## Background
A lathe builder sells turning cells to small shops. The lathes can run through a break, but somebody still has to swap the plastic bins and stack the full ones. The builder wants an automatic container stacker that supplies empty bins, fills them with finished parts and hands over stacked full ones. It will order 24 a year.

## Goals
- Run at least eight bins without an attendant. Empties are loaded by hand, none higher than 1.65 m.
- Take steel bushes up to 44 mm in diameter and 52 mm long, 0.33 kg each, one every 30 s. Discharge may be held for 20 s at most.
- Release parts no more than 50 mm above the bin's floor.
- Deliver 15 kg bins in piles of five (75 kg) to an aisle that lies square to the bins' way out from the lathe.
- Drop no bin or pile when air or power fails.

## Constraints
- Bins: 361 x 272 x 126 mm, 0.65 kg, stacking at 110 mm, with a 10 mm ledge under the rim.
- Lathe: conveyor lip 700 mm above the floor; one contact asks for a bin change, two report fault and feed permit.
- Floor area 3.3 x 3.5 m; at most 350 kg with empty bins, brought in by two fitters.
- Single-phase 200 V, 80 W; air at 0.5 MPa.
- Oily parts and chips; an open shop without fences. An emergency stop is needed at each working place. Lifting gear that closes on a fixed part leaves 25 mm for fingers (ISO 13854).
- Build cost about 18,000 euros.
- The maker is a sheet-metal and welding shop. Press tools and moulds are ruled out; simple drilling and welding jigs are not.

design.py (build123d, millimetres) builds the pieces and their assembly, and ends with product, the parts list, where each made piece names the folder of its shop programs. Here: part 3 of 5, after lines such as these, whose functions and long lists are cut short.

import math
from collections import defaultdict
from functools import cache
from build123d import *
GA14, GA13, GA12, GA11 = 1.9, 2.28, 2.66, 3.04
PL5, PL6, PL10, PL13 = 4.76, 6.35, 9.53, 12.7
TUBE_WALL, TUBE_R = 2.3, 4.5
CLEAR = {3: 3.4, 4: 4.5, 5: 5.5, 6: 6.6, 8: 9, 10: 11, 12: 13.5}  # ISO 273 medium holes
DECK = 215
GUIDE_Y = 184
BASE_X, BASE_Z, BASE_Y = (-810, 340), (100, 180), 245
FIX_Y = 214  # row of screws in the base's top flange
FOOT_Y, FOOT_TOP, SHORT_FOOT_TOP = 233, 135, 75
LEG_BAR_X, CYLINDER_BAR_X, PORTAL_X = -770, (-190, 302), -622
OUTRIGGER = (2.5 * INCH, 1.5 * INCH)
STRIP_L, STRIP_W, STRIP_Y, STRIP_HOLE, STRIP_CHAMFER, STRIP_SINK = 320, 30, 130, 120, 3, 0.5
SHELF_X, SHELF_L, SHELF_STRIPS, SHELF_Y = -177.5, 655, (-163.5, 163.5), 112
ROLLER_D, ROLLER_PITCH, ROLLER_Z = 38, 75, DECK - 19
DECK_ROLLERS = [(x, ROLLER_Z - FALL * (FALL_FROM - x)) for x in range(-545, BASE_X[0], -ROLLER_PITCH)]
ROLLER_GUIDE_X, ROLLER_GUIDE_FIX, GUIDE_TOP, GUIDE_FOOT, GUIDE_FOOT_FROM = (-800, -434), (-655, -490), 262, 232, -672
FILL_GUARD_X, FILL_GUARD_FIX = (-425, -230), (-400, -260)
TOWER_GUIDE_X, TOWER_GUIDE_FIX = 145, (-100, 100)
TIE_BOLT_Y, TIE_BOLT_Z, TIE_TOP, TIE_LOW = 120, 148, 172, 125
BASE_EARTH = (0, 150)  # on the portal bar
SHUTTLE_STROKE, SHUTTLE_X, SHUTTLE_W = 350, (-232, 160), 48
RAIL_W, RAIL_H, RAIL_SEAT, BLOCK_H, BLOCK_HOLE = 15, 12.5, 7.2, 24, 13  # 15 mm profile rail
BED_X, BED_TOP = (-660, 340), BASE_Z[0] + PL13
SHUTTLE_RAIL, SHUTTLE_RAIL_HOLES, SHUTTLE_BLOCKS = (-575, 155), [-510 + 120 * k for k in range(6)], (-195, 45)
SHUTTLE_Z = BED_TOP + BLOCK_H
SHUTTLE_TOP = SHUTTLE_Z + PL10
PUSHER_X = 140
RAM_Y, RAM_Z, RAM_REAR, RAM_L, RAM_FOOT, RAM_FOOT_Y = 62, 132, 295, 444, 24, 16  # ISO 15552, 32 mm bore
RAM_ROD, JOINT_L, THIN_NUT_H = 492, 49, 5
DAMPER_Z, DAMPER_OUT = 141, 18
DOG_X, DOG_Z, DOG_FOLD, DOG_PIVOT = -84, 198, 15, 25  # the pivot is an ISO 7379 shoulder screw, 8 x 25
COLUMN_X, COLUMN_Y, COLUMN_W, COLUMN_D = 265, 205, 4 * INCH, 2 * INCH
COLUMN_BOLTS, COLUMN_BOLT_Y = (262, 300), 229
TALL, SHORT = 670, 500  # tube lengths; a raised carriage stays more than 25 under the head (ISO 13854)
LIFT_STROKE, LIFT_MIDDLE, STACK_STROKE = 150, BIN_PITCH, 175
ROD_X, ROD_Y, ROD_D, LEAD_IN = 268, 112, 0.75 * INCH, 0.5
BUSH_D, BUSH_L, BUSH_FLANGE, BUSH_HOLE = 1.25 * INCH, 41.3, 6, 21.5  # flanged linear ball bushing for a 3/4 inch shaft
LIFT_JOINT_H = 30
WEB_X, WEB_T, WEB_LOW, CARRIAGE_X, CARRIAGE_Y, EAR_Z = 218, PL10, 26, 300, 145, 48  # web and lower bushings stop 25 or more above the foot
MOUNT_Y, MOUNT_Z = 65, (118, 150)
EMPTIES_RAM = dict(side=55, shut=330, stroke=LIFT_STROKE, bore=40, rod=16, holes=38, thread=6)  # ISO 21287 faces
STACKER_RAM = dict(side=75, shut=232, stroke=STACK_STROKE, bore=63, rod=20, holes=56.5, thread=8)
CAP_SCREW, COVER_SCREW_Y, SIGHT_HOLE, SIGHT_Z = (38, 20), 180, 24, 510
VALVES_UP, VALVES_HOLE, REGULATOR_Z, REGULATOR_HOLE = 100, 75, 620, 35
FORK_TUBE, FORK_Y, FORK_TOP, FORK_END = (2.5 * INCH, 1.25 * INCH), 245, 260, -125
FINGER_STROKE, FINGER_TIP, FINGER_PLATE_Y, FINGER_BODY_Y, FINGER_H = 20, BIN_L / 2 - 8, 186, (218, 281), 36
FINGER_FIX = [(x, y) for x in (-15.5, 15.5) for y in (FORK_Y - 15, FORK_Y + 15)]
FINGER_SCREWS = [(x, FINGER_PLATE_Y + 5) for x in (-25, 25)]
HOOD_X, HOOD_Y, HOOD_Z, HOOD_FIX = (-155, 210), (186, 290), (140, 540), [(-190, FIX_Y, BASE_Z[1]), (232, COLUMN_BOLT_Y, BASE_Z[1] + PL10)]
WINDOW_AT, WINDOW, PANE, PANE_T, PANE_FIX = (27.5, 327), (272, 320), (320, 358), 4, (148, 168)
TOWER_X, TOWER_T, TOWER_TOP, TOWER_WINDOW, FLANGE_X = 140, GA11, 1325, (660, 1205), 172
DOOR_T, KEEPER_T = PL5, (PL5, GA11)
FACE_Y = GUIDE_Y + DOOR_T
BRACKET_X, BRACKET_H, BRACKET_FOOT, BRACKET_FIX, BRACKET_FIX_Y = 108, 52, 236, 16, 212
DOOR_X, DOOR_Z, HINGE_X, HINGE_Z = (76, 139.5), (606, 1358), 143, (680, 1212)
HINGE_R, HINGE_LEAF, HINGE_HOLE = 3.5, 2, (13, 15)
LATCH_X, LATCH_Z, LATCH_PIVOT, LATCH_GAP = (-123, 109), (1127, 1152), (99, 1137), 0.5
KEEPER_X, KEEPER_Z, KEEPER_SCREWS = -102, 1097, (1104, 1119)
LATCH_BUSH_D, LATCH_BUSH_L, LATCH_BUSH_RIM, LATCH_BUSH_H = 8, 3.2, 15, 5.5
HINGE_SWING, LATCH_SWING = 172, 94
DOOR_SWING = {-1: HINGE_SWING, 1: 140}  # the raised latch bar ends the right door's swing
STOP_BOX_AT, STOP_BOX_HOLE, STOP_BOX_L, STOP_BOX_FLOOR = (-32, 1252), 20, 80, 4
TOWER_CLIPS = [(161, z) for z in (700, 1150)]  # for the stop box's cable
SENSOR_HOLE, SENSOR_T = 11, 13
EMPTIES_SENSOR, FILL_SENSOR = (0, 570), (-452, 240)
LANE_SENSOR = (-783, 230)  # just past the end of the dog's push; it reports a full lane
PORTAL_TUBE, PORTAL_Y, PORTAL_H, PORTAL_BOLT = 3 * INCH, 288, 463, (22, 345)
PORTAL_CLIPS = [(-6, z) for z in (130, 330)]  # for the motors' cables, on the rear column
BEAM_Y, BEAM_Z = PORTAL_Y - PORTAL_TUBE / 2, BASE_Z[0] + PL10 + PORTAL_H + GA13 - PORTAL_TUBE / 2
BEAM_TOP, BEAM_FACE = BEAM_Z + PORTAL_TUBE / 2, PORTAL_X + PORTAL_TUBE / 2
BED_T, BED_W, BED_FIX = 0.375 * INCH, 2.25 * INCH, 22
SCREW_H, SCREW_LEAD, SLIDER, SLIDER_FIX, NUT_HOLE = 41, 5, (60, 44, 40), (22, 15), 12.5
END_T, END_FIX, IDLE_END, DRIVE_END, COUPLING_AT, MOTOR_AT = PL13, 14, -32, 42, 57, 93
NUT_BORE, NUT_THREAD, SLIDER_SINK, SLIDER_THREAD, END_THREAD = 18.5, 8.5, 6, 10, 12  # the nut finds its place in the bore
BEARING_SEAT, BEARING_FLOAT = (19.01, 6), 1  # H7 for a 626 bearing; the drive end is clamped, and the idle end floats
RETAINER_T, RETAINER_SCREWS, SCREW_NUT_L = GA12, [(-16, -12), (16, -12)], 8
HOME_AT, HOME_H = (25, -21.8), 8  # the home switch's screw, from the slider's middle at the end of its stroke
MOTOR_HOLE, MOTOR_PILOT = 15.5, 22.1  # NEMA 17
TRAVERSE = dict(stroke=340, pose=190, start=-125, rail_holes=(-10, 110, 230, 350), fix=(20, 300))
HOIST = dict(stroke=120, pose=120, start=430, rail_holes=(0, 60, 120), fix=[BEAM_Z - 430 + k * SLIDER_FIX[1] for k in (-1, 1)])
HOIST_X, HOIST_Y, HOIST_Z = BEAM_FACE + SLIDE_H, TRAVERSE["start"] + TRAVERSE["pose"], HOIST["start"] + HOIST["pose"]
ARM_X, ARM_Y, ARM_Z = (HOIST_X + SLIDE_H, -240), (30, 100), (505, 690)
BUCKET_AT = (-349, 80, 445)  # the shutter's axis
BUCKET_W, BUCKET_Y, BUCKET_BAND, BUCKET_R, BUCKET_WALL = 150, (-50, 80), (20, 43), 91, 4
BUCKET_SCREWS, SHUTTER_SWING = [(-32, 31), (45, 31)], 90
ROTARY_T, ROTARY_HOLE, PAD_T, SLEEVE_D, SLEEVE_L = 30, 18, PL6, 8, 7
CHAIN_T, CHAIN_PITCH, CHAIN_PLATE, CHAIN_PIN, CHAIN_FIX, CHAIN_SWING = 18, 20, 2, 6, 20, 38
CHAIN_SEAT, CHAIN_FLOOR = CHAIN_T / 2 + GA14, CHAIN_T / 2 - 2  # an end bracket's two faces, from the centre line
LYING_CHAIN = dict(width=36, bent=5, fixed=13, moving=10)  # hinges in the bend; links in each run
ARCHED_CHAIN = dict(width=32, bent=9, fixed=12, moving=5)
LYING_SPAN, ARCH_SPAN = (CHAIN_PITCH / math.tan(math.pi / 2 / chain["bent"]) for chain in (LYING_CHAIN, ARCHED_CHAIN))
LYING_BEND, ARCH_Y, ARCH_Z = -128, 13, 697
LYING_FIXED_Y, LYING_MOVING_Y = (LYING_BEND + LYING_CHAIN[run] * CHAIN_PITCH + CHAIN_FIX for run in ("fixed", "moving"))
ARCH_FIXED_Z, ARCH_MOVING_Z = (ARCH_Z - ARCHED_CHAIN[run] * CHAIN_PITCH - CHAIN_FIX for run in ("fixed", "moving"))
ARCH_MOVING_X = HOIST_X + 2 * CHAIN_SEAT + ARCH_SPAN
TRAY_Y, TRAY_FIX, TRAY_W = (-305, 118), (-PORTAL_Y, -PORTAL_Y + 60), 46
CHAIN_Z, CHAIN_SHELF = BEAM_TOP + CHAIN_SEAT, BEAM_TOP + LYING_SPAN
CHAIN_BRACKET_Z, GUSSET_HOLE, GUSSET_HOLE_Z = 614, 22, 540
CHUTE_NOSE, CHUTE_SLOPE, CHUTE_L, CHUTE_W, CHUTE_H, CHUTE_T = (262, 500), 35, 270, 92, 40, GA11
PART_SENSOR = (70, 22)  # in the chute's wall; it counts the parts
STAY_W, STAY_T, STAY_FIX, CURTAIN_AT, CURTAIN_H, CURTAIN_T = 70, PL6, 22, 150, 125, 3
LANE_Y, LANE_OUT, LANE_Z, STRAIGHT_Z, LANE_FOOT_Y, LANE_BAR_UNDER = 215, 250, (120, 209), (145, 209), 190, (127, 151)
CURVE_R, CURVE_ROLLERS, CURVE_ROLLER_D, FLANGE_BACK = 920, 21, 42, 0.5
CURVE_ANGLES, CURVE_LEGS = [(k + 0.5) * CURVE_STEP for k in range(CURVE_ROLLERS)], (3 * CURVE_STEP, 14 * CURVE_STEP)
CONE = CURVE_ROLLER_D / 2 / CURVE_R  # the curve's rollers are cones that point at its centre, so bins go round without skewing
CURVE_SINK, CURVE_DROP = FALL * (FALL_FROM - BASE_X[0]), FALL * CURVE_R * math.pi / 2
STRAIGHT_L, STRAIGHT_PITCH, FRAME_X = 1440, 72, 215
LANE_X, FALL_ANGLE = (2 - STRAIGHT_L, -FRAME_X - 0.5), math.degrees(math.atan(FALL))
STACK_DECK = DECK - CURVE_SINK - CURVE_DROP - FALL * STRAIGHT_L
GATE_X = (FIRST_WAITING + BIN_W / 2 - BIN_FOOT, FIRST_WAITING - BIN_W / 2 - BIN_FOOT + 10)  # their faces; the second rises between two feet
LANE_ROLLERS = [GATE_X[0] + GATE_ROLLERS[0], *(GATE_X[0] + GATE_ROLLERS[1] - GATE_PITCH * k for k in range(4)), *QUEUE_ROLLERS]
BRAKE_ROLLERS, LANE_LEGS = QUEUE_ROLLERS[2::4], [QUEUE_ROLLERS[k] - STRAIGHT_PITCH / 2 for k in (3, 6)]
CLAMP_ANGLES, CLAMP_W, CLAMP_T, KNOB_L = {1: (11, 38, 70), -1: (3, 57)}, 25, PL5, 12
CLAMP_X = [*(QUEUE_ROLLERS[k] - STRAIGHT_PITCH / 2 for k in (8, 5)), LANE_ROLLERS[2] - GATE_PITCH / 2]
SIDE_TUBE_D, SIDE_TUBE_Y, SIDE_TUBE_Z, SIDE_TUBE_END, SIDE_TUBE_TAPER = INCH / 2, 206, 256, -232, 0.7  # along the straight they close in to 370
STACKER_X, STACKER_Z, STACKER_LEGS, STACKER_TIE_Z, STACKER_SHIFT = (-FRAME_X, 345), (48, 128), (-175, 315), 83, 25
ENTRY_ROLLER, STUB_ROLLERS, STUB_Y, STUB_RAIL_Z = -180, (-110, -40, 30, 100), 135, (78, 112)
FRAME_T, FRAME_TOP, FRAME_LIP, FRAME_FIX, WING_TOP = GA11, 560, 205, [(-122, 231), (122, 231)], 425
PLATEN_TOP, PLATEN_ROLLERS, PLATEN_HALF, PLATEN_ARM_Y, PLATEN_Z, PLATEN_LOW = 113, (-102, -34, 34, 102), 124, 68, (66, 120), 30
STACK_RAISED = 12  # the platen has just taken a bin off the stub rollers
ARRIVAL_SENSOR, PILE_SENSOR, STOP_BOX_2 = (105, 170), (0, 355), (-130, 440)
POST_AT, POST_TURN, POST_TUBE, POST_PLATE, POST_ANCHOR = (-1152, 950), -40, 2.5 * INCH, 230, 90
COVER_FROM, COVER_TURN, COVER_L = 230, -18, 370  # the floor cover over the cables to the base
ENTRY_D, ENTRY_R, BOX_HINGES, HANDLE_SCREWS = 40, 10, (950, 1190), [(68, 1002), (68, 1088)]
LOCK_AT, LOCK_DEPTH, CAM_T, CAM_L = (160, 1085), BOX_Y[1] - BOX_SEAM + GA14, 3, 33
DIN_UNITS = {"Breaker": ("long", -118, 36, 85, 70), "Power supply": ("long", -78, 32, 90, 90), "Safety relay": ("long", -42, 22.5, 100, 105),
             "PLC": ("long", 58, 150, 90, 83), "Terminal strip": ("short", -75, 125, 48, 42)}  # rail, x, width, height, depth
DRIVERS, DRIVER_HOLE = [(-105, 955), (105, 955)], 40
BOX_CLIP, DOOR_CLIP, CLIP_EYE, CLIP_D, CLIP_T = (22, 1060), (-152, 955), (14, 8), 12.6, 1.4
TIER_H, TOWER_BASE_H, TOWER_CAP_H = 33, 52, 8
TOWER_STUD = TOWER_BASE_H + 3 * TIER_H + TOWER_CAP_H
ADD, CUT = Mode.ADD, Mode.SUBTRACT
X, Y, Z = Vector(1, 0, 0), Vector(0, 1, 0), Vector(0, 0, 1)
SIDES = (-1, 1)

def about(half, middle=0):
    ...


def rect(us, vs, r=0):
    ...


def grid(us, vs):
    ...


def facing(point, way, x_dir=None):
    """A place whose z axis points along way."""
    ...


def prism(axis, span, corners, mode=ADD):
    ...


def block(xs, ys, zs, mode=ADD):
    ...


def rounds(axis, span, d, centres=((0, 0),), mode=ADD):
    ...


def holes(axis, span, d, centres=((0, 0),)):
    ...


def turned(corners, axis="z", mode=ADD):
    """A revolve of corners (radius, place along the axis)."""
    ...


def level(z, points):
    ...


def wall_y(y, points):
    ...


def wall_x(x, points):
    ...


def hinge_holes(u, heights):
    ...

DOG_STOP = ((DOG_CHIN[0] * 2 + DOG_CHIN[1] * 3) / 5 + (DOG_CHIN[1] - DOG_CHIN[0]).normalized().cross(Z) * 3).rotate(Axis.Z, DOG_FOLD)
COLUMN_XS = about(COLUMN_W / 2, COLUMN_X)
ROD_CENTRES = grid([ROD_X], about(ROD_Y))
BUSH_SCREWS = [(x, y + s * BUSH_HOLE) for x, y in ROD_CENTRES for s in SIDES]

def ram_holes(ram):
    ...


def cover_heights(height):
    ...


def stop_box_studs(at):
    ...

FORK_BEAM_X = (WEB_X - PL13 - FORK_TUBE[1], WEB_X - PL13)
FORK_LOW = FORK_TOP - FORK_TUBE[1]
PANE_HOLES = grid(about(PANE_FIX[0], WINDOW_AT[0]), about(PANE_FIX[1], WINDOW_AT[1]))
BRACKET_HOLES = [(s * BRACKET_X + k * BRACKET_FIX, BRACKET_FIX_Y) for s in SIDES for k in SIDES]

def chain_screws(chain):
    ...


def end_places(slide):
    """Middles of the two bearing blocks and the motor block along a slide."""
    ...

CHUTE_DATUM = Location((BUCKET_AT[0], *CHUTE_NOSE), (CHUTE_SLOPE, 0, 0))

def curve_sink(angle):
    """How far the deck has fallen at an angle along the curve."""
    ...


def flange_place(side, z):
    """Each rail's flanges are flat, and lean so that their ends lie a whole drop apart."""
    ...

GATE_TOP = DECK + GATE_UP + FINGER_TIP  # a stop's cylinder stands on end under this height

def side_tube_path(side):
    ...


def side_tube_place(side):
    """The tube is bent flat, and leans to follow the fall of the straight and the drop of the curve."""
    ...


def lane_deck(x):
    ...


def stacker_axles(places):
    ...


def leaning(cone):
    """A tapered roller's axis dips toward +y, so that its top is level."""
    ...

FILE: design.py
def make_door_handle():
    """It stands on x = 0."""
    (y, low), (_, high) = HANDLE_SCREWS
    with BuildPart() as part:
        prism("y", about(7, y), [(0, low - 7), (26, low - 7, 8), (26, high + 7, 8), (0, high + 7), (0, high - 7), (18, high - 7, 4), (18, low + 7, 4), (0, low + 7)])
        holes("x", (0, 9), 4, HANDLE_SCREWS)
    return part.part


def make_box_lock():
    """z = 0 is the door's face, as for its insert and its cam."""
    with BuildPart() as part:
        turned([(7.05, -24), (11, -24), (11, 0), (14, 0), (14, 3), (12, 5), (9.05, 5), (9.05, -3), (7.05, -3)])
    return part.part


def make_lock_insert():
    end = -LOCK_DEPTH - CAM_T + 0.2
    with BuildPart() as part:
        turned([(0, 4), (2.5, 4), (2.5, -1), (9, -1), (9, -2.95), (7, -2.95), (7, -24.05), (8.5, -24.05), (8.5, -LOCK_DEPTH), (0, -LOCK_DEPTH)])
        block(about(5.5), about(1.5), (-1, 4))  # for a double-bit key, DIN 43668
        block(about(4), about(4), (end, -LOCK_DEPTH))
        holes("z", (end, end + 10), 6)
    return part.part


def make_box_catch():
    """The lock's cam; it reaches along +x behind the enclosure's front flange, and its ramps draw the door onto the gasket."""
    span = (-LOCK_DEPTH - CAM_T, -LOCK_DEPTH)
    with BuildPart() as part:
        prism("z", span, rect((-9, CAM_L), about(8), 3))
        prism("z", span, rect(about(4.05), about(4.05)), CUT)
        for s in SIDES:
            prism("x", (12, CAM_L), [(s * 2, span[1]), (s * 8, span[1]), (s * 8, span[0] + 0.4)], CUT)
    return part.part


def make_stop_box():
    """It stands out along -x from x = 0, and its button faces -y."""
    with BuildPart() as part:
        prism("y", about(28), rect((-STOP_BOX_L, 0), about(30), 4))
        holes("x", (-STOP_BOX_L, 0), CLEAR[4], grid([0], about(STOP_BOX_HOLE)))
        holes("x", (-STOP_BOX_L, -STOP_BOX_FLOOR), 12, grid([0], about(STOP_BOX_HOLE)))
    return part.part


def make_mushroom():
    with BuildPart() as part:
        turned([(0, 0), (11, 0), (11, 14), (18, 14), (18, 26, 7), (0, 26)])
    return part.part


def make_panel_device(head, high):
    """A button on a 22 mm threaded barrel; z = 0 is the panel's face."""
    with BuildPart() as part:
        turned([(0, -34), (11, -34), (11, 0), (14.5, 0), (14.5, 8), (head / 2, 8), (head / 2, high, 3), (0, high)])
    return part.part


def make_counter():
    with BuildPart() as part:
        prism("z", (0, 22), rect(about(58), about(40), 5))
        block(about(46), about(28), (21, 22), CUT)
        rounds("z", (-20, 0), 22)
    return part.part


def make_tower_base():
    with BuildPart() as part:
        turned([(0, -16), (11, -16), (11, 0), (21, 0), (21, 6), (20, 7), (20, TOWER_BASE_H), (3, TOWER_BASE_H), (3, TOWER_STUD), (0, TOWER_STUD)])
    return part.part


def make_tower_tier(high):
    with BuildPart() as part:
        rounds("z", (0, high), 40)
        chamfer(part.edges().group_by(Axis.Z)[-1], 1)
        holes("z", (0, high), 6)
    return part.part


def make_din_rail(length):
    half = [(12.5, 1), (12.5, 7.5), (17.5, 7.5), (17.5, 6.5), (13.5, 6.5), (13.5, 0)]
    with BuildPart() as part:
        prism("x", about(length / 2), [(y, z) for z, y in half] + [(y, -z) for z, y in half[::-1]])
        holes("y", (0, 1), CLEAR[4], grid(about(length / 2 - 10), [0]))
    return part.part


def make_din_unit(name):
    """y = 0 is the rail's underside; hooks reach behind both of its lips."""
    width, high, depth = DIN_UNITS[name][2:]
    with BuildPart() as part:
        block(about(width / 2), (4, 0.7 * depth), about(high / 2))
        block(about(width / 2), (4, depth), about(0.28 * high))
        block(about(width / 2), (6.45, 7.5), about(17.55), CUT)
        block(about(width / 2), (4, 6.45), about(16.9), CUT)
    return part.part


def make_driver():
    with BuildPart() as part:
        block(about(DRIVER_HOLE + 5), (0, 3), about(28))
        block(about(DRIVER_HOLE - 6), (3, 24), about(28))
        block(about(28), (6, 18), (28, 36))
        holes("y", (0, 3), CLEAR[4], grid(about(DRIVER_HOLE), [0]))
    return part.part


# Where each copy goes, what it moves with, and in which order

PLACES, BODIES, JOINS, JOINTS, DRIVES, COUPLES, STOPS, LOOPS = defaultdict(list), {"frame": []}, [], [], [], [], [], []
INSERTS = defaultdict(list)  # the nuts and studs that a copy gets before it is fitted


class Bench:
    """A sub-assembly. Places and ways are given in its datum."""

    def __init__(self, name, datum=Location(), body="frame"):
        self.name, self.datum, self.body, self.steps = name, datum, body, []

    def point(self, *p):
        return [round(v, 3) for v in (self.datum * Pos(*p)).position]

    def way(self, v):
        return [round(c, 6) for c in (self.datum * Pos(v)).position - self.datum.position]

    def copy(self, piece, place=Location(), body=None):
        PLACES[piece].append(self.datum * place)
        name = f"{piece}-{len(PLACES[piece])}"
        BODIES.setdefault(body or self.body, []).append(name)
        return name

    def step(self, copies, way, travel=150):
        route = {"path": [self.way(move) for move in way]} if isinstance(way, list) else {"from": self.way(way), "travel": travel}
        self.steps.append({"put": list(copies), **route})
        return copies

    def put(self, piece, place=Location(), way=Z, travel=150, body=None, **joined):
        name, = self.step([self.copy(piece, place, body)], way, travel)
        JOINS.extend([name, other, kind] for kind, others in joined.items() for other in ([others] if isinstance(others, str) else others))
        return name

    def screws(self, piece, way, points, body=None, travel=None):
        """Screws, nuts or pins whose z axes point along way, out of the work."""
        return self.step([self.copy(piece, facing(p, way), body) for p in points], way, travel or 4 + float(piece.rpartition("x")[2]))

    def inserts(self, piece, host, way, points, come, join="press"):
        """Nuts or studs in the latest copy of host."""
        host = f"{host}-{len(PLACES[host])}"
        body = next(body for body, members in BODIES.items() if host in members)
        names = [self.copy(piece, facing(p, way), body) for p in points]
        JOINS.extend([name, host, join] for name in names)
        INSERTS[host].append({"put": names, "from": self.way(come), "travel": 15})

    def fasten(self, screw, way, points, grip, host, wall=None, body=None, travel=None):
        """Screws through grip into clinch nuts behind a sheet as thick as wall, or else into rivet nuts in a tube."""
        size, face = screw.split()[-1].partition("x")[0], [Vector(p) - way * grip for p in points]
        if wall:
            self.inserts(f"Clinch nut {size}", host, -way, [p - way * wall for p in face], -way)
        else:
            self.inserts(f"Rivet nut {size}", host, way, face, way, "stake")
        return self.screws(screw, way, points, body, travel)

    def fit(self, group, way, travel=150):
        self.steps.append({"group": group.name, "steps": group.steps})
        self.step(["@" + group.name], way, travel)

    def joint(self, name, kind, on, moves, at, axis, span=None, **words):
        JOINTS.append({"name": name, "type": kind, "on": on, "moves": moves, "at": self.point(*at), "axis": self.way(axis), **({"range": list(span)} if span else {}), **words})


def drive(joint, by, rated, peak, speed, brake=False):
    DRIVES.append({"joint": joint, "by": list(by), "rated": rated, "peak": peak, "speed": speed, "brake": brake})


def turn(side):
    """Leaves a piece drawn for +y as it is, or turns it round for -y."""
    return Rot(0, 0, 0 if side > 0 else 180)


END = {-1: "front", 1: "rear"}
RAIL = {-1: "inner", 1: "outer"}
HAND = {-1: "left", 1: "right"}
FINGERS, GATES, PAWLS = ("front finger", "rear finger"), ("first stop", "second stop"), ("far pawls", "near pawls")
CURVE = Location((BASE_X[0], CURVE_R, 0), (0, 0, 180))
LANE = Location((BASE_X[0] - CURVE_R, CURVE_R + STRAIGHT_L, 0), (0, 0, 90))
STRAIGHT = LANE * Pos(0, 0, STACK_DECK) * Rot(0, FALL_ANGLE, 0) * Pos(0, 0, -DECK)
STORE = LANE * Rot(0, 0, 90)
POST = Location((*POST_AT, 0), (0, 0, POST_TURN))
FLOOR_COVER = POST * Pos(COVER_FROM, 0, 0) * Rot(0, 0, COVER_TURN)


def on_curve(angle):
    """A datum on the floor under the lane's centre line, x along the flow and y outward."""
    return CURVE * Rot(0, 0, -angle) * Pos(0, CURVE_R, 0)


def fit_feet(bench, x, under, half=FOOT_Y, piece="Levelling foot"):
    for s in SIDES:
        foot = Bench(f"{piece.lower()} {len(PLACES[piece]) + 1}", bench.datum)
        foot.put(piece, Pos(x, s * half, 0))
        foot.put("Nut M12", Pos(x, s * half, under - 10.8), Z, 60)
        bench.fit(foot, -Z, 60)


def fit_roller(bench, kind, middle, gap, walls, cone=0):
    """Its screws pass through two walls that stand gap from its middle."""
    name, (x, y, z) = f"{kind.lower()} roller {len(PLACES[f'{kind} roller']) + 1}", middle
    bench.step([bench.copy(f"{kind} axle", Pos(middle)), bench.copy(f"{kind} roller", Pos(middle) * leaning(cone), name)], Z, 100)
    for s, wall in zip(SIDES, walls):
        bench.screws("Button screw M6x12", Y * s, [(x, y + s * (gap + wall), z - s * cone * gap)])
    bench.joint(name, "hinge", bench.body, name, middle, (Y - Z * cone).normalized())


def fit_tie_bolts(bench, x, z):
    """Their toothed washers bite through the paint, and carry the earth on from one length of lane to the next."""
    bolts = grid(about(TIE_BOLT_Y), [z])
    bench.screws("Toothed washer M8", X, wall_x(x + PL6, bolts), travel=20)
    bench.screws("Cap screw M8x16", X, wall_x(x + PL6 + 0.8, bolts))


EARTH_PARTS = (("Toothed washer", 0.6), ("Earth lug", 0.8))


def fit_earth(bench, point):
    """An earth wire's own screw, in a tapped plate."""
    for piece, t in (*EARTH_PARTS, ("Button screw M4x10", 0)):
        bench.put(piece, Pos(point), Z, 14)
        point = Vector(point) + Z * t


def fit_sensor(bench, point, way, along):
    place = facing(point, way, along)
    name = bench.put("Photo sensor", place, way, 30)
    bench.screws("Cap screw M3x16", way, [(place * Pos(x, 0, SENSOR_T)).position for x in about(SENSOR_HOLE)])
    return name


def fit_hinges(bench, places, body, hang, post, door=None, turned_by=0):
    """Each place has z on the pin, the moving leaf toward +x and the work toward +y; hang() puts the door on the flaps.
    post and door are each a sheet with its thickness; a door of plate is tapped."""
    datum, swung = bench.datum, Rot(0, 0, turned_by)

    def screw(side, sheet, moves=None):
        points = wall_y(HINGE_R - HINGE_LEAF, hinge_holes(side * HINGE_HOLE[0], [0]))
        if sheet:
            bench.fasten(f"Button screw M4x{8 if sheet[1] > GA14 else 6}", -Y, points, HINGE_LEAF, *sheet, body=moves, travel=8.5)
        else:
            bench.screws("Button screw M4x6", -Y, points, moves)

    if not turned_by:
        hang()
    for place in places:
        bench.datum = datum * place
        bench.step([bench.copy("Hinge leaf"), bench.copy("Hinge flap", swung, body)], -Y, 30)
        screw(-1, post)
    if turned_by:
        bench.datum = datum * places[0] * swung
        hang()
    for place in places:
        bench.datum = datum * place * swung
        screw(1, door, body)
    bench.datum = datum


def fit_on_stud(bench, host, point, way, parts, along=None, wall=GA14):
    """Parts, each with its thickness, under a nut on a stud in a sheet."""
    bench.inserts("Stud M4x8", host, way, [Vector(point) - way * wall], -way)
    for piece, t in (*parts, ("Nut M4", 0)):
        bench.put(piece, facing(point, way, along), way, 12)
        point = Vector(point) + way * t


def fit_stop_box(bench, host, place, wall):
    """The place is on the sheet's face, which looks toward -x."""
    datum, bench.datum = bench.datum, bench.datum * place
    bench.inserts("Stud M4x12", host, -X, wall_x(wall, stop_box_studs((0, 0))), X)
    bench.step([bench.copy("Stop box"), bench.copy("Stop box button", facing((22 - STOP_BOX_L, -28, 0), -Y))], -X)
    bench.screws("Nut M4", -X, wall_x(-STOP_BOX_FLOOR, stop_box_studs((0, 0))), travel=STOP_BOX_L)
    bench.datum = datum


def fit_finger(bench, name, on):
    """A guided cylinder with its finger; air draws it back against its spring."""
    drive(name, bench.step([bench.copy("Finger cylinder"), bench.copy("Finger slide", body=name)], Z), 95, 95, 100)
    bench.screws("Cap screw M5x45", Z, level(FINGER_H, FINGER_FIX))
    bench.put("Finger", Pos(0, 0, FINGER_H), body=name)
    bench.screws("Cap screw M5x12", Z, level(FINGER_H + PL5, FINGER_SCREWS), name)
    bench.joint(name, "slide", on, name, (0, FINGER_PLATE_Y, FINGER_H / 2), Y, (0, FINGER_STROKE))


def fit_column(bench, title, seat, height, ram, raised, body):
    """A lift column with its carriage and cylinder; returns the cylinder's two parts."""
    column = Bench(f"{title} column", bench.datum * Pos(0, 0, seat + PL10))
    size, up, deck = "Tall" if height == TALL else "Short", Pos(0, 0, raised), ram["shut"] + LIFT_JOINT_H
    foot = column.put("Column foot")
    tubes = [column.put(f"{size} tube {END[s]}", Pos(COLUMN_X, s * (COLUMN_Y - COLUMN_D / 2), 0), weld=foot) for s in SIDES]
    column.put("Column head", Pos(0, 0, height), weld=tubes)
    carriage = Bench(f"{title} carriage", column.datum * up, body)
    web = carriage.put(f"{size} carriage web", Pos(WEB_X, 0, 0))
    carriage.put("Carriage top", Pos(0, 0, deck), X, weld=web)
    for x, y in ROD_CENTRES:
        carriage.put("Carriage ear", Pos(x, y, EAR_Z), X, weld=web)
    for z in (EAR_Z + PL13, deck + PL13):
        for x, y in ROD_CENTRES:
            carriage.put("Guide bush", Pos(x, y, z), Z, 45)
        carriage.screws("Cap screw M5x16", Z, level(z + BUSH_FLANGE, BUSH_SCREWS))
    parts = column.step([column.copy(f"{title.capitalize()} cylinder", Pos(ROD_X, 0, 0)), column.copy(f"{title.capitalize()} piston", Pos(ROD_X, 0, raised), body)], X)
    column.screws("Cap screw M6x20" if ram["thread"] == 6 else "Cap screw M8x20", -Z, level(-PL10, ram_holes(ram)))
    column.put("Lift joint", Pos(ROD_X, 0, raised + ram["shut"]), Z, 20, body)
    column.fit(carriage, -X)
    for x, y in ROD_CENTRES:
        column.put(f"{size} guide rod", Pos(x, y, 0), Z, height + 30)
    column.screws("Cap screw M8x20", -Z, level(-PL10, ROD_CENTRES))
    column.screws("Cap screw M10x25", Z, [(ROD_X, 0, raised + deck + PL13)], body)
    column.put("Column cap", Pos(0, 0, height))
    for s in SIDES:
        column.fasten("Button screw M5x8", Y * s, wall_y(s * COLUMN_Y, grid(about(CAP_SCREW[0], COLUMN_X), [height - CAP_SCREW[1]])), TUBE_WALL, "Column cap", GA13)
        if height == TALL:
            column.put("Blanking grommet", facing((COLUMN_X, s * COLUMN_Y, SIGHT_Z), Y * s), Y * s, 20, snap=tubes[s > 0])
    face = COLUMN_XS[1] + GA14
    column.put(f"{size} cover", Pos(COLUMN_XS[1], 0, 0), X)
    for s in SIDES:
        column.fasten("Button screw M4x10", X, wall_x(face, grid([s * COVER_SCREW_Y], cover_heights(height))), GA14, f"{size} tube {END[s]}")
    column.put("Valve terminal", Pos(face, 0, ram["shut"] + VALVES_UP), X)
    column.fasten("Cap screw M4x12", X, wall_x(face + 6, grid(about(VALVES_HOLE), [ram["shut"] + VALVES_UP])), 6, f"{size} cover", GA14)
    if height == TALL:
        column.put("Air service unit", Pos(COLUMN_X, COLUMN_Y, REGULATOR_Z) * Rot(0, 0, 90), Y)
        column.fasten("Button screw M4x12", Y, wall_y(COLUMN_Y + 4, grid(about(REGULATOR_HOLE, COLUMN_X), [REGULATOR_Z])), 4, "Tall tube rear")
    else:
        fit_stop_box(column, "Short cover", Pos(face, *STOP_BOX_2) * Rot(0, 180, 0), GA14)
    bench.fit(column, Z)
    bolts = grid(COLUMN_BOLTS, about(COLUMN_BOLT_Y))
    bench.screws("Cap screw M8x25", Z, level(seat + PL10, bolts))
    bench.screws("Lock nut M8", -Z, level(seat - (GA11 if height == TALL else GA12), bolts), travel=16)
    bench.joint(body, "slide", "frame", body, (ROD_X, 0, seat + ram["shut"]), Z, (-raised, ram["stroke"] - raised))
    return parts

def fit_slide(bench, title, slide, fixed, moving):
    """A ball-screw slide on a bed that is already there; the bench's datum is on the bed's back."""
    datum, bench.datum = bench.datum, bench.datum * Pos(0, 0, BED_T)
    at, screw_body, (idle, driven, motor) = slide["pose"], f"{moving} screw", end_places(slide)
    _, runner = bench.step([bench.copy(f"{title} rail", body=fixed), bench.copy(f"{title} rail block", Pos(at, 0, 0), moving)], Z, 40)
    for x in slide["rail_holes"]:
        bench.screws("Cap screw M4x16", Z, [(x, 0, RAIL_SEAT)], fixed)
        if abs(x - at) < 35:
            bench.steps[-1]["aside"] = {runner: bench.way(X * -60)}
    home = (slide["stroke"] + HOME_AT[0], HOME_AT[1])
    bench.put("Home switch", Pos(*home, 0), Z, 40, fixed)
    bench.screws("Cap screw M3x16", Z, level(HOME_H, [home]), fixed)
    bench.put("Slider", Pos(at, 0, BLOCK_H), Z, 40, moving)
    bench.screws("Cap screw M4x40", Z, level(BLOCK_H + SLIDER[2] - SLIDER_SINK, grid(about(BLOCK_HOLE, at), about(BLOCK_HOLE))), moving)
    nose, end = at + SLIDER[0] / 2, slide["stroke"] + DRIVE_END
    screw, nut = bench.step([bench.copy(f"{title} ball screw", Pos(0, 0, SCREW_H), screw_body), bench.copy(f"{title} ball nut", Pos(nose, 0, SCREW_H), moving)], X, nose + 60)
    bench.screws("Cap screw M3x12", X, wall_x(nose + 5, grid(about(NUT_HOLE), [SCREW_H])), moving)
    for x, way, middle in ((IDLE_END, X, idle), (end, -X, driven)):
        seat, clamped = facing((x, 0, SCREW_H), way, Z.cross(way)), x == end
        if clamped:
            bench.put("Bearing retainer", seat, -way, 40, fixed)
        ring, _ = bench.step([bench.copy("Bearing inner ring", seat * Pos(0, 0, -6), screw_body), bench.copy("Bearing outer ring", seat * Pos(0, 0, -6), fixed)], -way, 40)
        JOINS.append([ring, screw, "press"])
        if clamped:
            bench.screws("Screw nut", X, [(end + 6, 0, SCREW_H)], screw_body, 25)
        bench.put("Bearing block", seat * Pos(0, 0, 0 if clamped else -BEARING_FLOAT), -way, 50, fixed)
        bench.screws("Countersunk screw M4x20", -Z, level(0.2 - BED_T, grid([middle], about(END_FIX))), fixed)
    bench.screws("Cap screw M3x16", X, [(end + END_T, y, SCREW_H + z) for y, z in RETAINER_SCREWS], fixed)
    coupling = bench.put("Coupling", facing((slide["stroke"] + COUPLING_AT, 0, SCREW_H), X), X, 30, screw_body, clamp=screw)
    unit = Bench(f"{title.lower()} motor", bench.datum * facing((slide["stroke"] + MOTOR_AT, 0, SCREW_H), X, Y), fixed)
    unit.put("Motor block")
    parts = unit.step([unit.copy(f"{title} motor"), unit.copy(f"{title} rotor", body=screw_body)], Z, 40)
    unit.screws("Cap screw M3x16", -Z, level(-END_T, grid(about(MOTOR_HOLE), about(MOTOR_HOLE))))
    bench.fit(unit, X, 40)
    JOINS.append([coupling, parts[1], "clamp"])
    bench.screws("Countersunk screw M4x20", -Z, level(0.2 - BED_T, grid([motor], about(END_FIX))), fixed)
    bench.joint(moving, "slide", fixed, moving, (at, 0, BLOCK_H), X, (-at, slide["stroke"] - at))
    bench.joint(screw_body, "hinge", fixed, screw_body, (0, 0, SCREW_H), X)
    COUPLES.append({"follows": screw_body, "drive": moving, "ratio": -360 / SCREW_LEAD, "between": [screw, nut], "unit": True})
    bench.datum = datum
    return parts


def chain_links(chain, datum):
    """Each link's place; the datum is on the first pin, x along the chain and y toward the inside of the bend."""
    places = [datum]
    for k in range(1, chain["fixed"] + chain["bent"] - 1 + chain["moving"]):
        places.append(places[-1] * Pos(CHAIN_PITCH, 0, 0) * Rot(0, 0, hinge_angle(chain, k)))
    return places


def hinge_angle(chain, k, rolled=0):
    return 180 / chain["bent"] * (0 <= k - chain["fixed"] - rolled < chain["bent"])


def fit_chain(bench, title, chain, datum, fixed, moving, flipped, way):
    places, body = chain_links(chain, datum), fixed
    parts, pin = [bench.copy(f"{title} chain end", datum * Rot(0, 180, 0), fixed)], datum.z_axis.direction
    for k, place in enumerate(places):
        on, body, angle = body, f"{title.lower()} link {k + 1}", hinge_angle(chain, k)
        parts.append(bench.copy(f"{title} {'outer' if k % 2 else 'inner'} link", place, body))
        if on == "frame":  # this link lies still on the beam; free, it swings as far as the others
            bench.joint(body, "hinge", on, body, place.position, pin, (0, 2))
        else:  # the links' own stops are not drawn
            bench.joint(body, "hinge", on, body, place.position, pin, (-angle - 2, CHAIN_SWING - angle), limp=True)
    last = places[-1] * Pos(CHAIN_PITCH, 0, 0)
    bench.step([*parts, bench.copy(f"{title} chain end", last * Rot(180 * flipped, 0, 0), moving)], way)
    LOOPS.append({"between": [body, moving], "at": bench.point(*last.position), "axis": bench.way(pin)})


TRAVERSE_DATUM, HOIST_DATUM = facing((BEAM_FACE, TRAVERSE["start"], BEAM_Z), X, Y), facing((HOIST_X, HOIST_Y, HOIST["start"]), X, Z)
LYING_DATUM = facing((PORTAL_X, LYING_FIXED_Y - CHAIN_FIX, CHAIN_Z), -X, -Y)
ARCH_DATUM = facing((HOIST_X + CHAIN_SEAT, ARCH_Y, ARCH_FIXED_Z + CHAIN_FIX), Y, Z)


def fit_rotary(bench, title, place, fixed, moving, sheet=None):
    parts = bench.step([bench.copy(f"{title} actuator", place, fixed), bench.copy(f"{title} pinion", place, moving)], X, 40)
    heads = [(place * Pos(ROTARY_T, y, 0)).position for y in about(ROTARY_HOLE)]
    if sheet:
        bench.fasten("Cap screw M5x35", X, heads, ROTARY_T, sheet, FRAME_T, fixed)
    else:
        bench.screws("Cap screw M5x35", X, heads, fixed)
    return parts


def build_base(machine):
    base = Bench("base")
    bars = [base.put("Leg bar", Pos(LEG_BAR_X, 0, BASE_Z[0]))]
    channels = [base.put(f"Base channel {END[s]}", weld=bars) for s in SIDES]
    bars += [base.put(name, Pos(x, 0, BASE_Z[0]), -Z, weld=channels) for name, x in (("Portal bar", PORTAL_X), *(("Cylinder bar", x) for x in CYLINDER_BAR_X))]
    base.put("Base end plate", Pos(BASE_X[0], 0, 0), -X, weld=channels)
    bed = base.put("Rail bed", Pos(0, 0, BASE_Z[0]), weld=bars[1:])
    ends = (SHUTTLE_X[0] - PL10 - SHUTTLE_STROKE, SHUTTLE_X[1])
    for x in (ends[0] - DAMPER_OUT - PL10, ends[1] + DAMPER_OUT):
        base.put("Stop plate", Pos(x, 0, 0), weld=bed)
    for s, channel in zip(SIDES, channels):
        base.put("Deck shelf", Pos(SHELF_X, 0, 0) * turn(s), weld=channel)
        base.inserts("Clinch nut M5", "Deck shelf", -Z, [(SHELF_X + x + k * STRIP_HOLE, s * STRIP_Y, DECK - PL13 - GA11) for x in SHELF_STRIPS for k in SIDES], -Z)
        base.put("Outrigger", Pos(CYLINDER_BAR_X[0], s * (BASE_Y + OUTRIGGER[1] / 2), BASE_Z[0]), weld=bars[2])
    machine.fit(base, Z)
    for x in (LEG_BAR_X, *CYLINDER_BAR_X):
        fit_feet(machine, x, BASE_Z[0] - PL13)
    fit_earth(machine, (PORTAL_X + BASE_EARTH[0], BASE_EARTH[1], BASE_Z[0]))

    machine.step([machine.copy("Shuttle rail", Pos(0, 0, BED_TOP)), *[machine.copy("Shuttle rail block", Pos(x, 0, BED_TOP), "shuttle") for x in SHUTTLE_BLOCKS]], Z)
    machine.screws("Cap screw M4x16", Z, level(BED_TOP + RAIL_SEAT, grid(SHUTTLE_RAIL_HOLES, [0])))
    dampers = []
    for x, way in zip(ends, (X, -X)):
        dampers.append(machine.put("Shock absorber", facing((x, 0, DAMPER_Z), way), -way, 35))
        machine.screws("Thin nut M10x1", -way, [Vector(x, 0, DAMPER_Z) - way * (DAMPER_OUT + PL10)], travel=30)
    ram = Bench("shuttle cylinder", facing((RAM_REAR, RAM_Y, RAM_Z), -X, -Y))
    parts = ram.step([ram.copy("Shuttle cylinder"), ram.copy("Shuttle piston", body="shuttle")], Z)
    ram.screws("Thin nut M10x1.25", Z, [(0, 0, RAM_REAR - SHUTTLE_X[0] - JOINT_L - THIN_NUT_H)], "shuttle", 30)  # locks the floating joint on the rod
    ram.put("Floating joint", Pos(0, 0, RAM_REAR - SHUTTLE_X[0]), Z, 30, "shuttle")
    machine.fit(ram, Z)
    machine.screws("Cap screw M6x16", Z, level(BASE_Z[0] + 4, grid((RAM_REAR + RAM_FOOT, RAM_REAR - RAM_L - RAM_FOOT), about(RAM_FOOT_Y, RAM_Y))))
    shuttle, pivot = Bench("shuttle", body="shuttle"), Pos(DOG_X, 0, DOG_Z)
    plate = shuttle.put("Shuttle plate", Pos(0, 0, SHUTTLE_Z))
    lug = shuttle.put("Shuttle lug", Pos(SHUTTLE_X[0], 0, 0), -X, weld=plate)
    shuttle.put("Pusher", Pos(PUSHER_X, 0, 0), weld=plate)
    cheeks = [shuttle.put("Dog cheek", pivot * Pos(0, s * (DOG_PIVOT - PL6) / 2, 0), weld=plate) for s in SIDES]
    stop = shuttle.put("Spring pin 6x24", pivot * facing((DOG_STOP.X, -12, DOG_STOP.Y), Y), -Y, 30, press=cheeks)
    dog = shuttle.put("Discharge dog", pivot, body="dog")
    shuttle.screws("Shoulder screw", -Y, [(DOG_X, -DOG_PIVOT / 2, DOG_Z)], travel=40)
    shuttle.screws("Lock nut M6", Y, [(DOG_X, DOG_PIVOT / 2, DOG_Z)], travel=15)
    machine.fit(shuttle, [-X * 22, Z * 200])
    for x in SHUTTLE_BLOCKS:
        machine.screws("Cap screw M4x16", Z, level(SHUTTLE_TOP, grid(about(BLOCK_HOLE, x), about(BLOCK_HOLE))), "shuttle")
    machine.screws("Thin nut M10x1.25", -X, [(SHUTTLE_X[0] - PL10, RAM_Y, RAM_Z)], "shuttle", 20)
    machine.joint("shuttle", "slide", "frame", "shuttle", (0, 0, SHUTTLE_Z), -X, (0, SHUTTLE_STROKE))
    machine.joint("dog", "hinge", "shuttle", "dog", (DOG_X, 0, DOG_Z), -Y, (0, DOG_FOLD), holds_by="load")
    drive("shuttle", parts, 402, 402, 200)
    STOPS.extend([{"joint": "shuttle", "at": SHUTTLE_STROKE, "between": [lug, dampers[0]]}, {"joint": "shuttle", "at": 0, "between": [plate, dampers[1]]},
                  {"joint": "dog", "at": 0, "between": [dog, plate]}, {"joint": "dog", "at": DOG_FOLD, "between": [dog, stop]}])

    for x, y in grid([SHELF_X + x for x in SHELF_STRIPS], about(STRIP_Y)):
        machine.put("Wear strip", Pos(x, y, DECK))
        machine.screws("Countersunk screw M5x20", Z, level(DECK - STRIP_SINK, grid(about(STRIP_HOLE, x), [y])))
    for s in SIDES:
        machine.put(f"Roller guide {END[s]}")
        machine.fasten("Cap screw M6x12", Z, level(BASE_Z[1] + GA11, grid(ROLLER_GUIDE_FIX, [s * FIX_Y])), GA11, f"Base channel {END[s]}", GA11)
        machine.put("Tower guide", turn(s))
        machine.fasten("Button screw M6x10", Z, level(BASE_Z[1] + GA14, grid(TOWER_GUIDE_FIX, [s * FIX_Y])), GA14, f"Base channel {END[s]}", GA11)
    machine.put("Fill guard")
    machine.fasten("Button screw M6x10", Z, level(BASE_Z[1] + GA14, grid(FILL_GUARD_FIX, [-FIX_Y])), GA14, "Base channel front", GA11)
    fit_sensor(machine, (FILL_SENSOR[0], -GUIDE_Y - GA11, FILL_SENSOR[1]), -Y, X)
    fit_sensor(machine, (LANE_SENSOR[0], GUIDE_Y + GA11, LANE_SENSOR[1]), Y, X)
    for x, z in DECK_ROLLERS:
        fit_roller(machine, "Deck", (x, 0, z), GUIDE_Y, (GA11, GA11))


def build_magazine(machine):
    drive("lift", fit_column(machine, "empties", BASE_Z[1], TALL, EMPTIES_RAM, LIFT_STROKE, "lift"), 628, 628, 100, brake=True)  # the brake is a pilot check valve
    foot = BASE_Z[1] + PL10
    fork = Bench("fork", Pos(0, 0, LIFT_STROKE), "lift")
    beam = fork.put("Fork beam", Pos(FORK_BEAM_X[0], 0, FORK_LOW))
    fork.put("Fork plate", Pos(WEB_X, 0, foot), X, weld=beam)
    for s in SIDES:
        fork.put("Fork arm", Pos(0, s * FORK_Y, FORK_TOP), -X, weld=beam)
        fork.inserts("Rivet nut M5", "Fork arm", Z, [(x, s * y, FORK_TOP) for x, y in FINGER_FIX], Z, "stake")
    for s in SIDES:
        fork.datum = Pos(0, 0, LIFT_STROKE + FORK_TOP) * turn(s)
        fit_finger(fork, f"{END[s]} finger", "lift")
    machine.fit(fork, -X)
    machine.screws("Cap screw M8x25", -X, wall_x(WEB_X - PL13, grid(about(MOUNT_Y), [foot + LIFT_STROKE + z for z in MOUNT_Z])), "lift")

    for s in SIDES:
        machine.put(f"Hood {END[s]}", way=[Z * 12, Y * 150 * s])
        on_channel, on_column = ([(x, s * y, z + GA13)] for x, y, z in HOOD_FIX)
        machine.fasten("Button screw M6x10", Z, on_channel, GA13, f"Base channel {END[s]}", GA11)
        machine.screws("Button screw M6x10", Z, on_column)
        machine.put("Window pane", facing((WINDOW_AT[0], s * HOOD_Y[1], WINDOW_AT[1]), Y * s, X), Y * s)
        machine.fasten("Button screw M4x10", Y * s, wall_y(s * (HOOD_Y[1] + PANE_T), PANE_HOLES), PANE_T, f"Hood {END[s]}", GA13)
    tower = Bench("tower")
    back = tower.put("Tower back", Pos(0, GUIDE_Y + TOWER_T, 0))
    for s in SIDES:
        side = tower.put(f"Tower side {HAND[s]}", way=-Y, weld=back)
        for end in SIDES:
            tower.put("Tower bracket", Pos(s * BRACKET_X, 0, HOOD_Z[1]) * turn(end), X * -s, 80, weld=[side, back] if end > 0 else side)
    machine.fit(tower, Z)
    for s in SIDES:
        machine.fasten("Cap screw M5x8", Z, level(HOOD_Z[1] + GA11, [(x, s * y) for x, y in BRACKET_HOLES]), GA11, f"Hood {END[s]}", GA13)
    fit_sensor(machine, (TOWER_X + TOWER_T, *EMPTIES_SENSOR), X, Y)
    fit_stop_box(machine, "Tower side left", Pos(-TOWER_X - TOWER_T, *STOP_BOX_AT), TOWER_T)
    for point in wall_x(-TOWER_X - TOWER_T, TOWER_CLIPS):
        fit_on_stud(machine, "Tower side left", point, -X, [("Small cable clip", CLIP_T)], Z, TOWER_T)


def build_doors(machine):
    for s in SIDES:
        name = f"{HAND[s]} door"
        fit_hinges(machine, [Pos(s * HINGE_X, -FACE_Y - HINGE_R, z) * Rot(0, 180 * (s > 0), 0) for z in HINGE_Z], name,
                   lambda: machine.put(f"Door {HAND[s]}", way=-Y, body=name), (f"Tower side {HAND[s]}", TOWER_T))
        machine.joint(name, "hinge", "frame", name, (s * HINGE_X, -FACE_Y - HINGE_R, HINGE_Z[0]), Z * s, (0, DOOR_SWING[s]), after={"latch": LATCH_SWING}, holds_by="hand")  # shut, the latch bar holds it
    machine.put("Keeper spacer", Pos(KEEPER_X, -FACE_Y, 0), -Y, body="left door")
    machine.put("Keeper", Pos(KEEPER_X, -FACE_Y - KEEPER_T[0], 0), -Y, body="left door")
    machine.screws("Button screw M4x12", -Y, wall_y(-FACE_Y - sum(KEEPER_T), grid([KEEPER_X], KEEPER_SCREWS)), "left door")
    pivot = (LATCH_PIVOT[0], -FACE_Y, LATCH_PIVOT[1])
    machine.put("Latch bar", Pos(*pivot) * Pos(0, -LATCH_GAP, 0), [Z * 25, -Y * 60], body="latch")
    machine.put("Latch bush", facing(pivot, -Y), -Y, 20, "right door")
    machine.screws("Button screw M4x10", -Y, [Vector(pivot) - Y * LATCH_BUSH_H], "right door")
    machine.joint("latch", "hinge", "right door", "latch", pivot, Y, (0, LATCH_SWING), holds_by="hand")


def build_loader(machine):
    portal = Bench("portal", Pos(PORTAL_X, 0, 0))
    beam = portal.put("Portal beam", Pos(0, 0, BEAM_Z))
    for s in SIDES:
        place = turn(s) * Pos(0, PORTAL_Y, BASE_Z[0])
        column = portal.put("Portal column", Pos(0, s * PORTAL_Y, BASE_Z[0] + PL10), Y * s, weld=beam)
        portal.put("Portal cap", Pos(0, s * PORTAL_Y, BEAM_TOP), weld=column)
        if s < 0:
            portal.inserts("Clinch nut M4", "Portal cap", -Z, [(0, TRAY_FIX[0], BEAM_TOP - GA13)], -Z)
        portal.put("Portal foot", place, -Z, weld=column)
    machine.fit(portal, Z, 300)
    machine.screws("Cap screw M8x20", Z, level(BASE_Z[0] + PL10, grid(about(PORTAL_BOLT[0], PORTAL_X), about(PORTAL_BOLT[1]))))
    for x, z in PORTAL_CLIPS:
        point = Vector(PORTAL_X + x, PORTAL_Y + PORTAL_TUBE / 2, BASE_Z[0] + PL10 + z)
        machine.put("Cable clip", facing(point, Y, Z), Y, 20)
        machine.fasten("Button screw M4x10", Y, [point + Y * CLIP_T], CLIP_T, "Portal column")
    machine.put("Chain tray", Pos(PORTAL_X, 0, BEAM_TOP))
    machine.screws("Button screw M4x8", Z, [(PORTAL_X, TRAY_FIX[0], BEAM_TOP + GA14)])
    machine.fasten("Button screw M4x10", Z, [(PORTAL_X, TRAY_FIX[1], BEAM_TOP + GA14)], GA14, "Portal beam")

    slides = Bench("slides", TRAVERSE_DATUM)
    slides.put("Traverse bed")
    drive("traverse", fit_slide(slides, "Traverse", TRAVERSE, "frame", "traverse"), 80, 330, 150)  # 0.07 N m at 1800 rpm, 0.3 at rest
    slides.datum, slides.body = HOIST_DATUM, "traverse"
    slides.put("Hoist bed")
    slides.screws("Cap screw M5x16", Z, level(BED_T, grid(HOIST["fix"], about(BED_FIX))))
    drive("hoist", fit_slide(slides, "Hoist", HOIST, "traverse", "hoist"), 120, 330, 100, brake=True)  # 0.1 N m at 1200 rpm
    slides.datum = Location()
    slides.put("Chain bracket", Pos(HOIST_X, 0, 0), [-Y * 60, -X * 2, Z * 250])
    slides.screws("Button screw M4x10", -X, wall_x(HOIST_X - GA13, grid(about(BED_FIX, HOIST_Y), [CHAIN_BRACKET_Z])))
    machine.fit(slides, X, 200)
    machine.fasten("Cap screw M5x20", X, wall_x(BEAM_FACE + BED_T, grid([TRAVERSE["start"] + x for x in TRAVERSE["fix"]], about(BED_FIX, BEAM_Z))), BED_T, "Portal beam", travel=200)

    head = Bench("bucket head", body="hoist")
    arm = head.put("Loader arm")
    gusset = head.put("Arm gusset", Pos(ARM_X[0] + PL5, ARM_Y[0], ARM_Z[0] + PL5), -Y, weld=arm)
    head.put("Chain tab", Pos(ARCH_MOVING_X, 0, ARCH_MOVING_Z), -Y, weld=gusset)
    head.put("Gusset grommet", facing((ARCH_MOVING_X - CHAIN_SEAT, ARM_Y[0], GUSSET_HOLE_Z), -Y), -Y, 20, snap=gusset)
    head.datum = Pos(*BUCKET_AT)
    outside = BUCKET_W / 2 + GA13
    head.put("Actuator pad", Pos(outside, 0, 0), X, weld=head.put("Bucket hanger", way=-Z, weld=arm))
    lined = Bench("bucket", head.datum, "hoist")
    lined.put("Bucket pad", Pos(0, BUCKET_Y[0] + BUCKET_WALL, 0), [Y * 5, Z * 120], glue=lined.put("Bucket"))
    head.fit(lined, -Z)
    for s in SIDES:
        head.screws("Tapping screw 4.2x13", X * s, wall_x(s * outside, BUCKET_SCREWS))
    cradle = Bench("shutter", head.datum, "hoist")
    cradle.put("Shutter", body="shutter")
    cradle.put("Shutter sleeve", facing((-BUCKET_W / 2, 0, 0), X), -X, 20)
    head.fit(cradle, -Z)
    head.screws("Button screw M4x8", -X, [(-outside, 0, 0)])
    drive("shutter", fit_rotary(head, "Shutter", Pos(outside + PAD_T, 0, 0), "hoist", "shutter"), 0.75, 0.75, 180)
    head.joint("shutter", "hinge", "hoist", "shutter", (0, 0, 0), X, (0, SHUTTER_SWING))
    machine.fit(head, [X * 20, Z * 400])
    machine.screws("Cap screw M5x12", X, wall_x(ARM_X[0] + PL5, grid(about(SLIDER_FIX[1], HOIST_Y), about(SLIDER_FIX[0], HOIST_Z))), "hoist")

    fit_chain(machine, "Lying", LYING_CHAIN, LYING_DATUM, "frame", "traverse", True, [Z * 14, -X * 200])
    pair = [PORTAL_X + x for x in chain_screws(LYING_CHAIN)]
    machine.fasten("Button screw M4x12", Z, level(CHAIN_Z - CHAIN_FLOOR, grid(pair, [LYING_FIXED_Y])), CHAIN_SEAT - CHAIN_FLOOR, "Portal beam")
    machine.fasten("Button screw M4x10", Z, level(CHAIN_Z + LYING_SPAN - CHAIN_FLOOR, grid(pair, [LYING_MOVING_Y])), CHAIN_SEAT - CHAIN_FLOOR, "Chain bracket", GA13, "traverse")
    fit_chain(machine, "Arched", ARCHED_CHAIN, ARCH_DATUM, "traverse", "hoist", False, -Y)
    pair = [ARCH_Y + y for y in chain_screws(ARCHED_CHAIN)]
    machine.screws("Button screw M4x6", -X, wall_x(HOIST_X - GA13, grid(pair, [ARCH_FIXED_Z])), "traverse", 300)
    machine.screws("Button screw M4x10", X, wall_x(ARCH_MOVING_X + PL6, grid(pair, [ARCH_MOVING_Z])), "hoist", 60)

    chute = Bench("chute")
    trough = chute.put("Chute", CHUTE_DATUM)
    chute.put("Chute stay", Pos(BUCKET_AT[0], 0, 0), Y, weld=trough)
    chute.datum = Pos((CHUTE_DATUM * Pos(0, CURTAIN_AT, CHUTE_T)).position)
    chute.put("Curtain frame", weld=trough)
    chute.put("Curtain", way=-Y)
    chute.screws("Button screw M4x8", -Y, wall_y(-CURTAIN_T, grid(about(24), [CURTAIN_H - 11])))
    chute.datum = CHUTE_DATUM
    fit_sensor(chute, (CHUTE_W / 2, *PART_SENSOR), X, Y)
    machine.fit(chute, Y)
    machine.fasten("Cap screw M6x20", Z, level(BASE_Z[1] + GA11 + STAY_T, grid(about(STAY_FIX, BUCKET_AT[0]), [FIX_Y])), GA11 + STAY_T, "Base channel rear", GA11)


def build_curve(machine):
    curve, webs = Bench("curve", CURVE), []
    for s in SIDES:
        low = curve.put(f"Curve bottom flange {RAIL[s]}", flange_place(s, LANE_Z[0]))
        webs.append(curve.put(f"Curve web {RAIL[s]}", weld=low))
        curve.put(f"Curve top flange {RAIL[s]}", flange_place(s, LANE_Z[1] - GA12), weld=webs[-1])
    for angle, x in ((0, 0), (90, -PL10)):
        curve.datum = on_curve(angle)
        curve.put("Tapped tie", Pos(x, 0, CURVE_SINK - curve_sink(angle)), weld=webs)
    for angle in CURVE_LEGS:
        curve.datum, under = on_curve(angle), LANE_BAR_UNDER[0] - curve_sink(angle)
        curve.put("Lane leg bar", Pos(0, 0, under), weld=webs)
        fit_feet(curve, 0, under, LANE_FOOT_Y)
    machine.fit(curve, -X)
    fit_tie_bolts(machine, BASE_X[0], TIE_BOLT_Z)


def build_lane(machine):
    lane = Bench("straight lane", STRAIGHT)
    rails = [lane.put(f"Lane rail {RAIL[s]}") for s in SIDES]
    backs = [x + PL5 + FINGER_H for x in GATE_X]
    for x in backs:
        lane.put("Stop tie", Pos(x, 0, 0), weld=rails)
    lane.datum = LANE
    lane.put("Plain tie", Pos(-STRAIGHT_L, 0, -CURVE_DROP), weld=rails)
    lane.put("Tapped tie", Pos(-FRAME_X - PL10, 0, STACKER_TIE_Z - TIE_BOLT_Z), weld=rails)
    for x in LANE_LEGS:
        under = LANE_BAR_UNDER[1] + lane_deck(x) - DECK
        lane.put("Lane leg bar", Pos(x, 0, under), weld=rails)
        fit_feet(lane, x, under, LANE_FOOT_Y)
    for name, x in zip(GATES, backs):
        lane.datum = STRAIGHT * facing((x, 0, GATE_TOP), -X, Y)
        fit_finger(lane, name, "frame")
    machine.fit(lane, Y)
    machine.datum = LANE
    fit_tie_bolts(machine, -STRAIGHT_L, TIE_BOLT_Z - CURVE_DROP)
    machine.datum = STRAIGHT
    for x in LANE_ROLLERS:
        fit_roller(machine, "Brake" if x in BRAKE_ROLLERS else "Lane", (x, 0, ROLLER_Z), LANE_Y, (GA12, GA12))
    for angle in CURVE_ANGLES:
        machine.datum = on_curve(angle)
        fit_roller(machine, "Curve", (0, 0, DECK - curve_sink(angle) - CURVE_ROLLER_D / 2), LANE_Y, (GA12, GA12), CONE)
    for s in SIDES:
        guide, place, flange = Bench(f"{RAIL[s]} guide"), CURVE * side_tube_place(s), CURVE * flange_place(s, LANE_Z[1] - GA12)
        side_tube, centre_line = guide.put(f"Side tube {RAIL[s]}", place), place * side_tube_path(s)
        seats = [(f"Curve top flange {RAIL[s]}", flange * Rot(0, 0, -a) * Pos(0, CURVE_R + s * FOOT_Y, GA12) * turn(s)) for a in CLAMP_ANGLES[s]]
        seats += [(f"Lane rail {RAIL[s]}", STRAIGHT * Pos(x, s * FOOT_Y, LANE_Z[1]) * turn(s) * Rot(0, 0, -s * SIDE_TUBE_TAPER)) for x in CLAMP_X]
        for _, seat in seats:
            usual = Vector(0, SIDE_TUBE_Y - FOOT_Y, SIDE_TUBE_Z - LANE_Z[1])
            found = Vertex(usual).closest_points(seat.inverse() * centre_line)[1]
            guide.put("Tube bracket", seat * Pos(0, found.Y - usual.Y, 0), -Z, weld=side_tube)
        machine.datum = Location()
        machine.fit(guide, Z)
        for rail, machine.datum in seats:
            machine.fasten("Clamp knob M6", Z, [(0, 0, CLAMP_T)], CLAMP_T, rail, GA12, travel=30)


def build_stacker(machine):
    stand, machine.datum = Bench("stacker stand", LANE), LANE
    rails = [stand.put(f"Stacker rail {RAIL[s]}") for s in SIDES]
    stand.put("Plain tie", Pos(-FRAME_X, 0, STACKER_TIE_Z - TIE_BOLT_Z), weld=rails)
    for s, rail in zip(SIDES, rails):
        stand.put(f"Stub rail {RAIL[s]}", weld=rail)
    for x in STACKER_LEGS:
        stand.put("Leg bar", Pos(x, 0, STACKER_Z[0]), -Z, weld=rails)
        fit_feet(stand, x, STACKER_Z[0] - PL13, piece="Short levelling foot")
    machine.fit(stand, X)
    fit_tie_bolts(machine, -FRAME_X, STACKER_TIE_Z)
    (x, z), *stubs = stacker_axles((ENTRY_ROLLER, *STUB_ROLLERS))
    fit_roller(machine, "Lane", (x, 0, z), LANE_Y, (GA12, GA12))
    for (x, z), s in grid(stubs, SIDES):
        fit_roller(machine, "Stub", (x, s * (LANE_Y + STUB_Y) / 2, z), (LANE_Y - STUB_Y) / 2, (PL5, GA12)[::s])
    machine.datum = LANE * Pos(STACKER_SHIFT, 0, 0)
    drive("stack lift", fit_column(machine, "stacker", STACKER_Z[1], SHORT, STACKER_RAM, STACK_RAISED, "stack lift"), 1559, 1559, 80, brake=True)  # the brake is a pilot check valve
    foot, back, machine.datum = STACKER_Z[1] + PL10, WEB_X + STACKER_SHIFT, LANE
    table = Bench("platen", LANE * Pos(0, 0, STACK_RAISED), "stack lift")
    plate = table.put("Platen plate", Pos(back, 0, foot))
    table.put("Platen", weld=[table.put("Platen arm", Pos(0, y, 0), -X, weld=plate) for y in about(PLATEN_ARM_Y)])
    table.datum = STORE * Pos(0, 0, STACK_RAISED)
    for x in PLATEN_ROLLERS:
        fit_roller(table, "Platen", (x, 0, PLATEN_TOP - ROLLER_D / 2), PLATEN_HALF, (PL5, PL5))
    machine.fit(table, [-X * 8, Z * 700])
    machine.screws("Cap screw M8x25", -X, wall_x(back - PL13, grid(about(MOUNT_Y), [foot + STACK_RAISED + z for z in MOUNT_Z])), "stack lift")
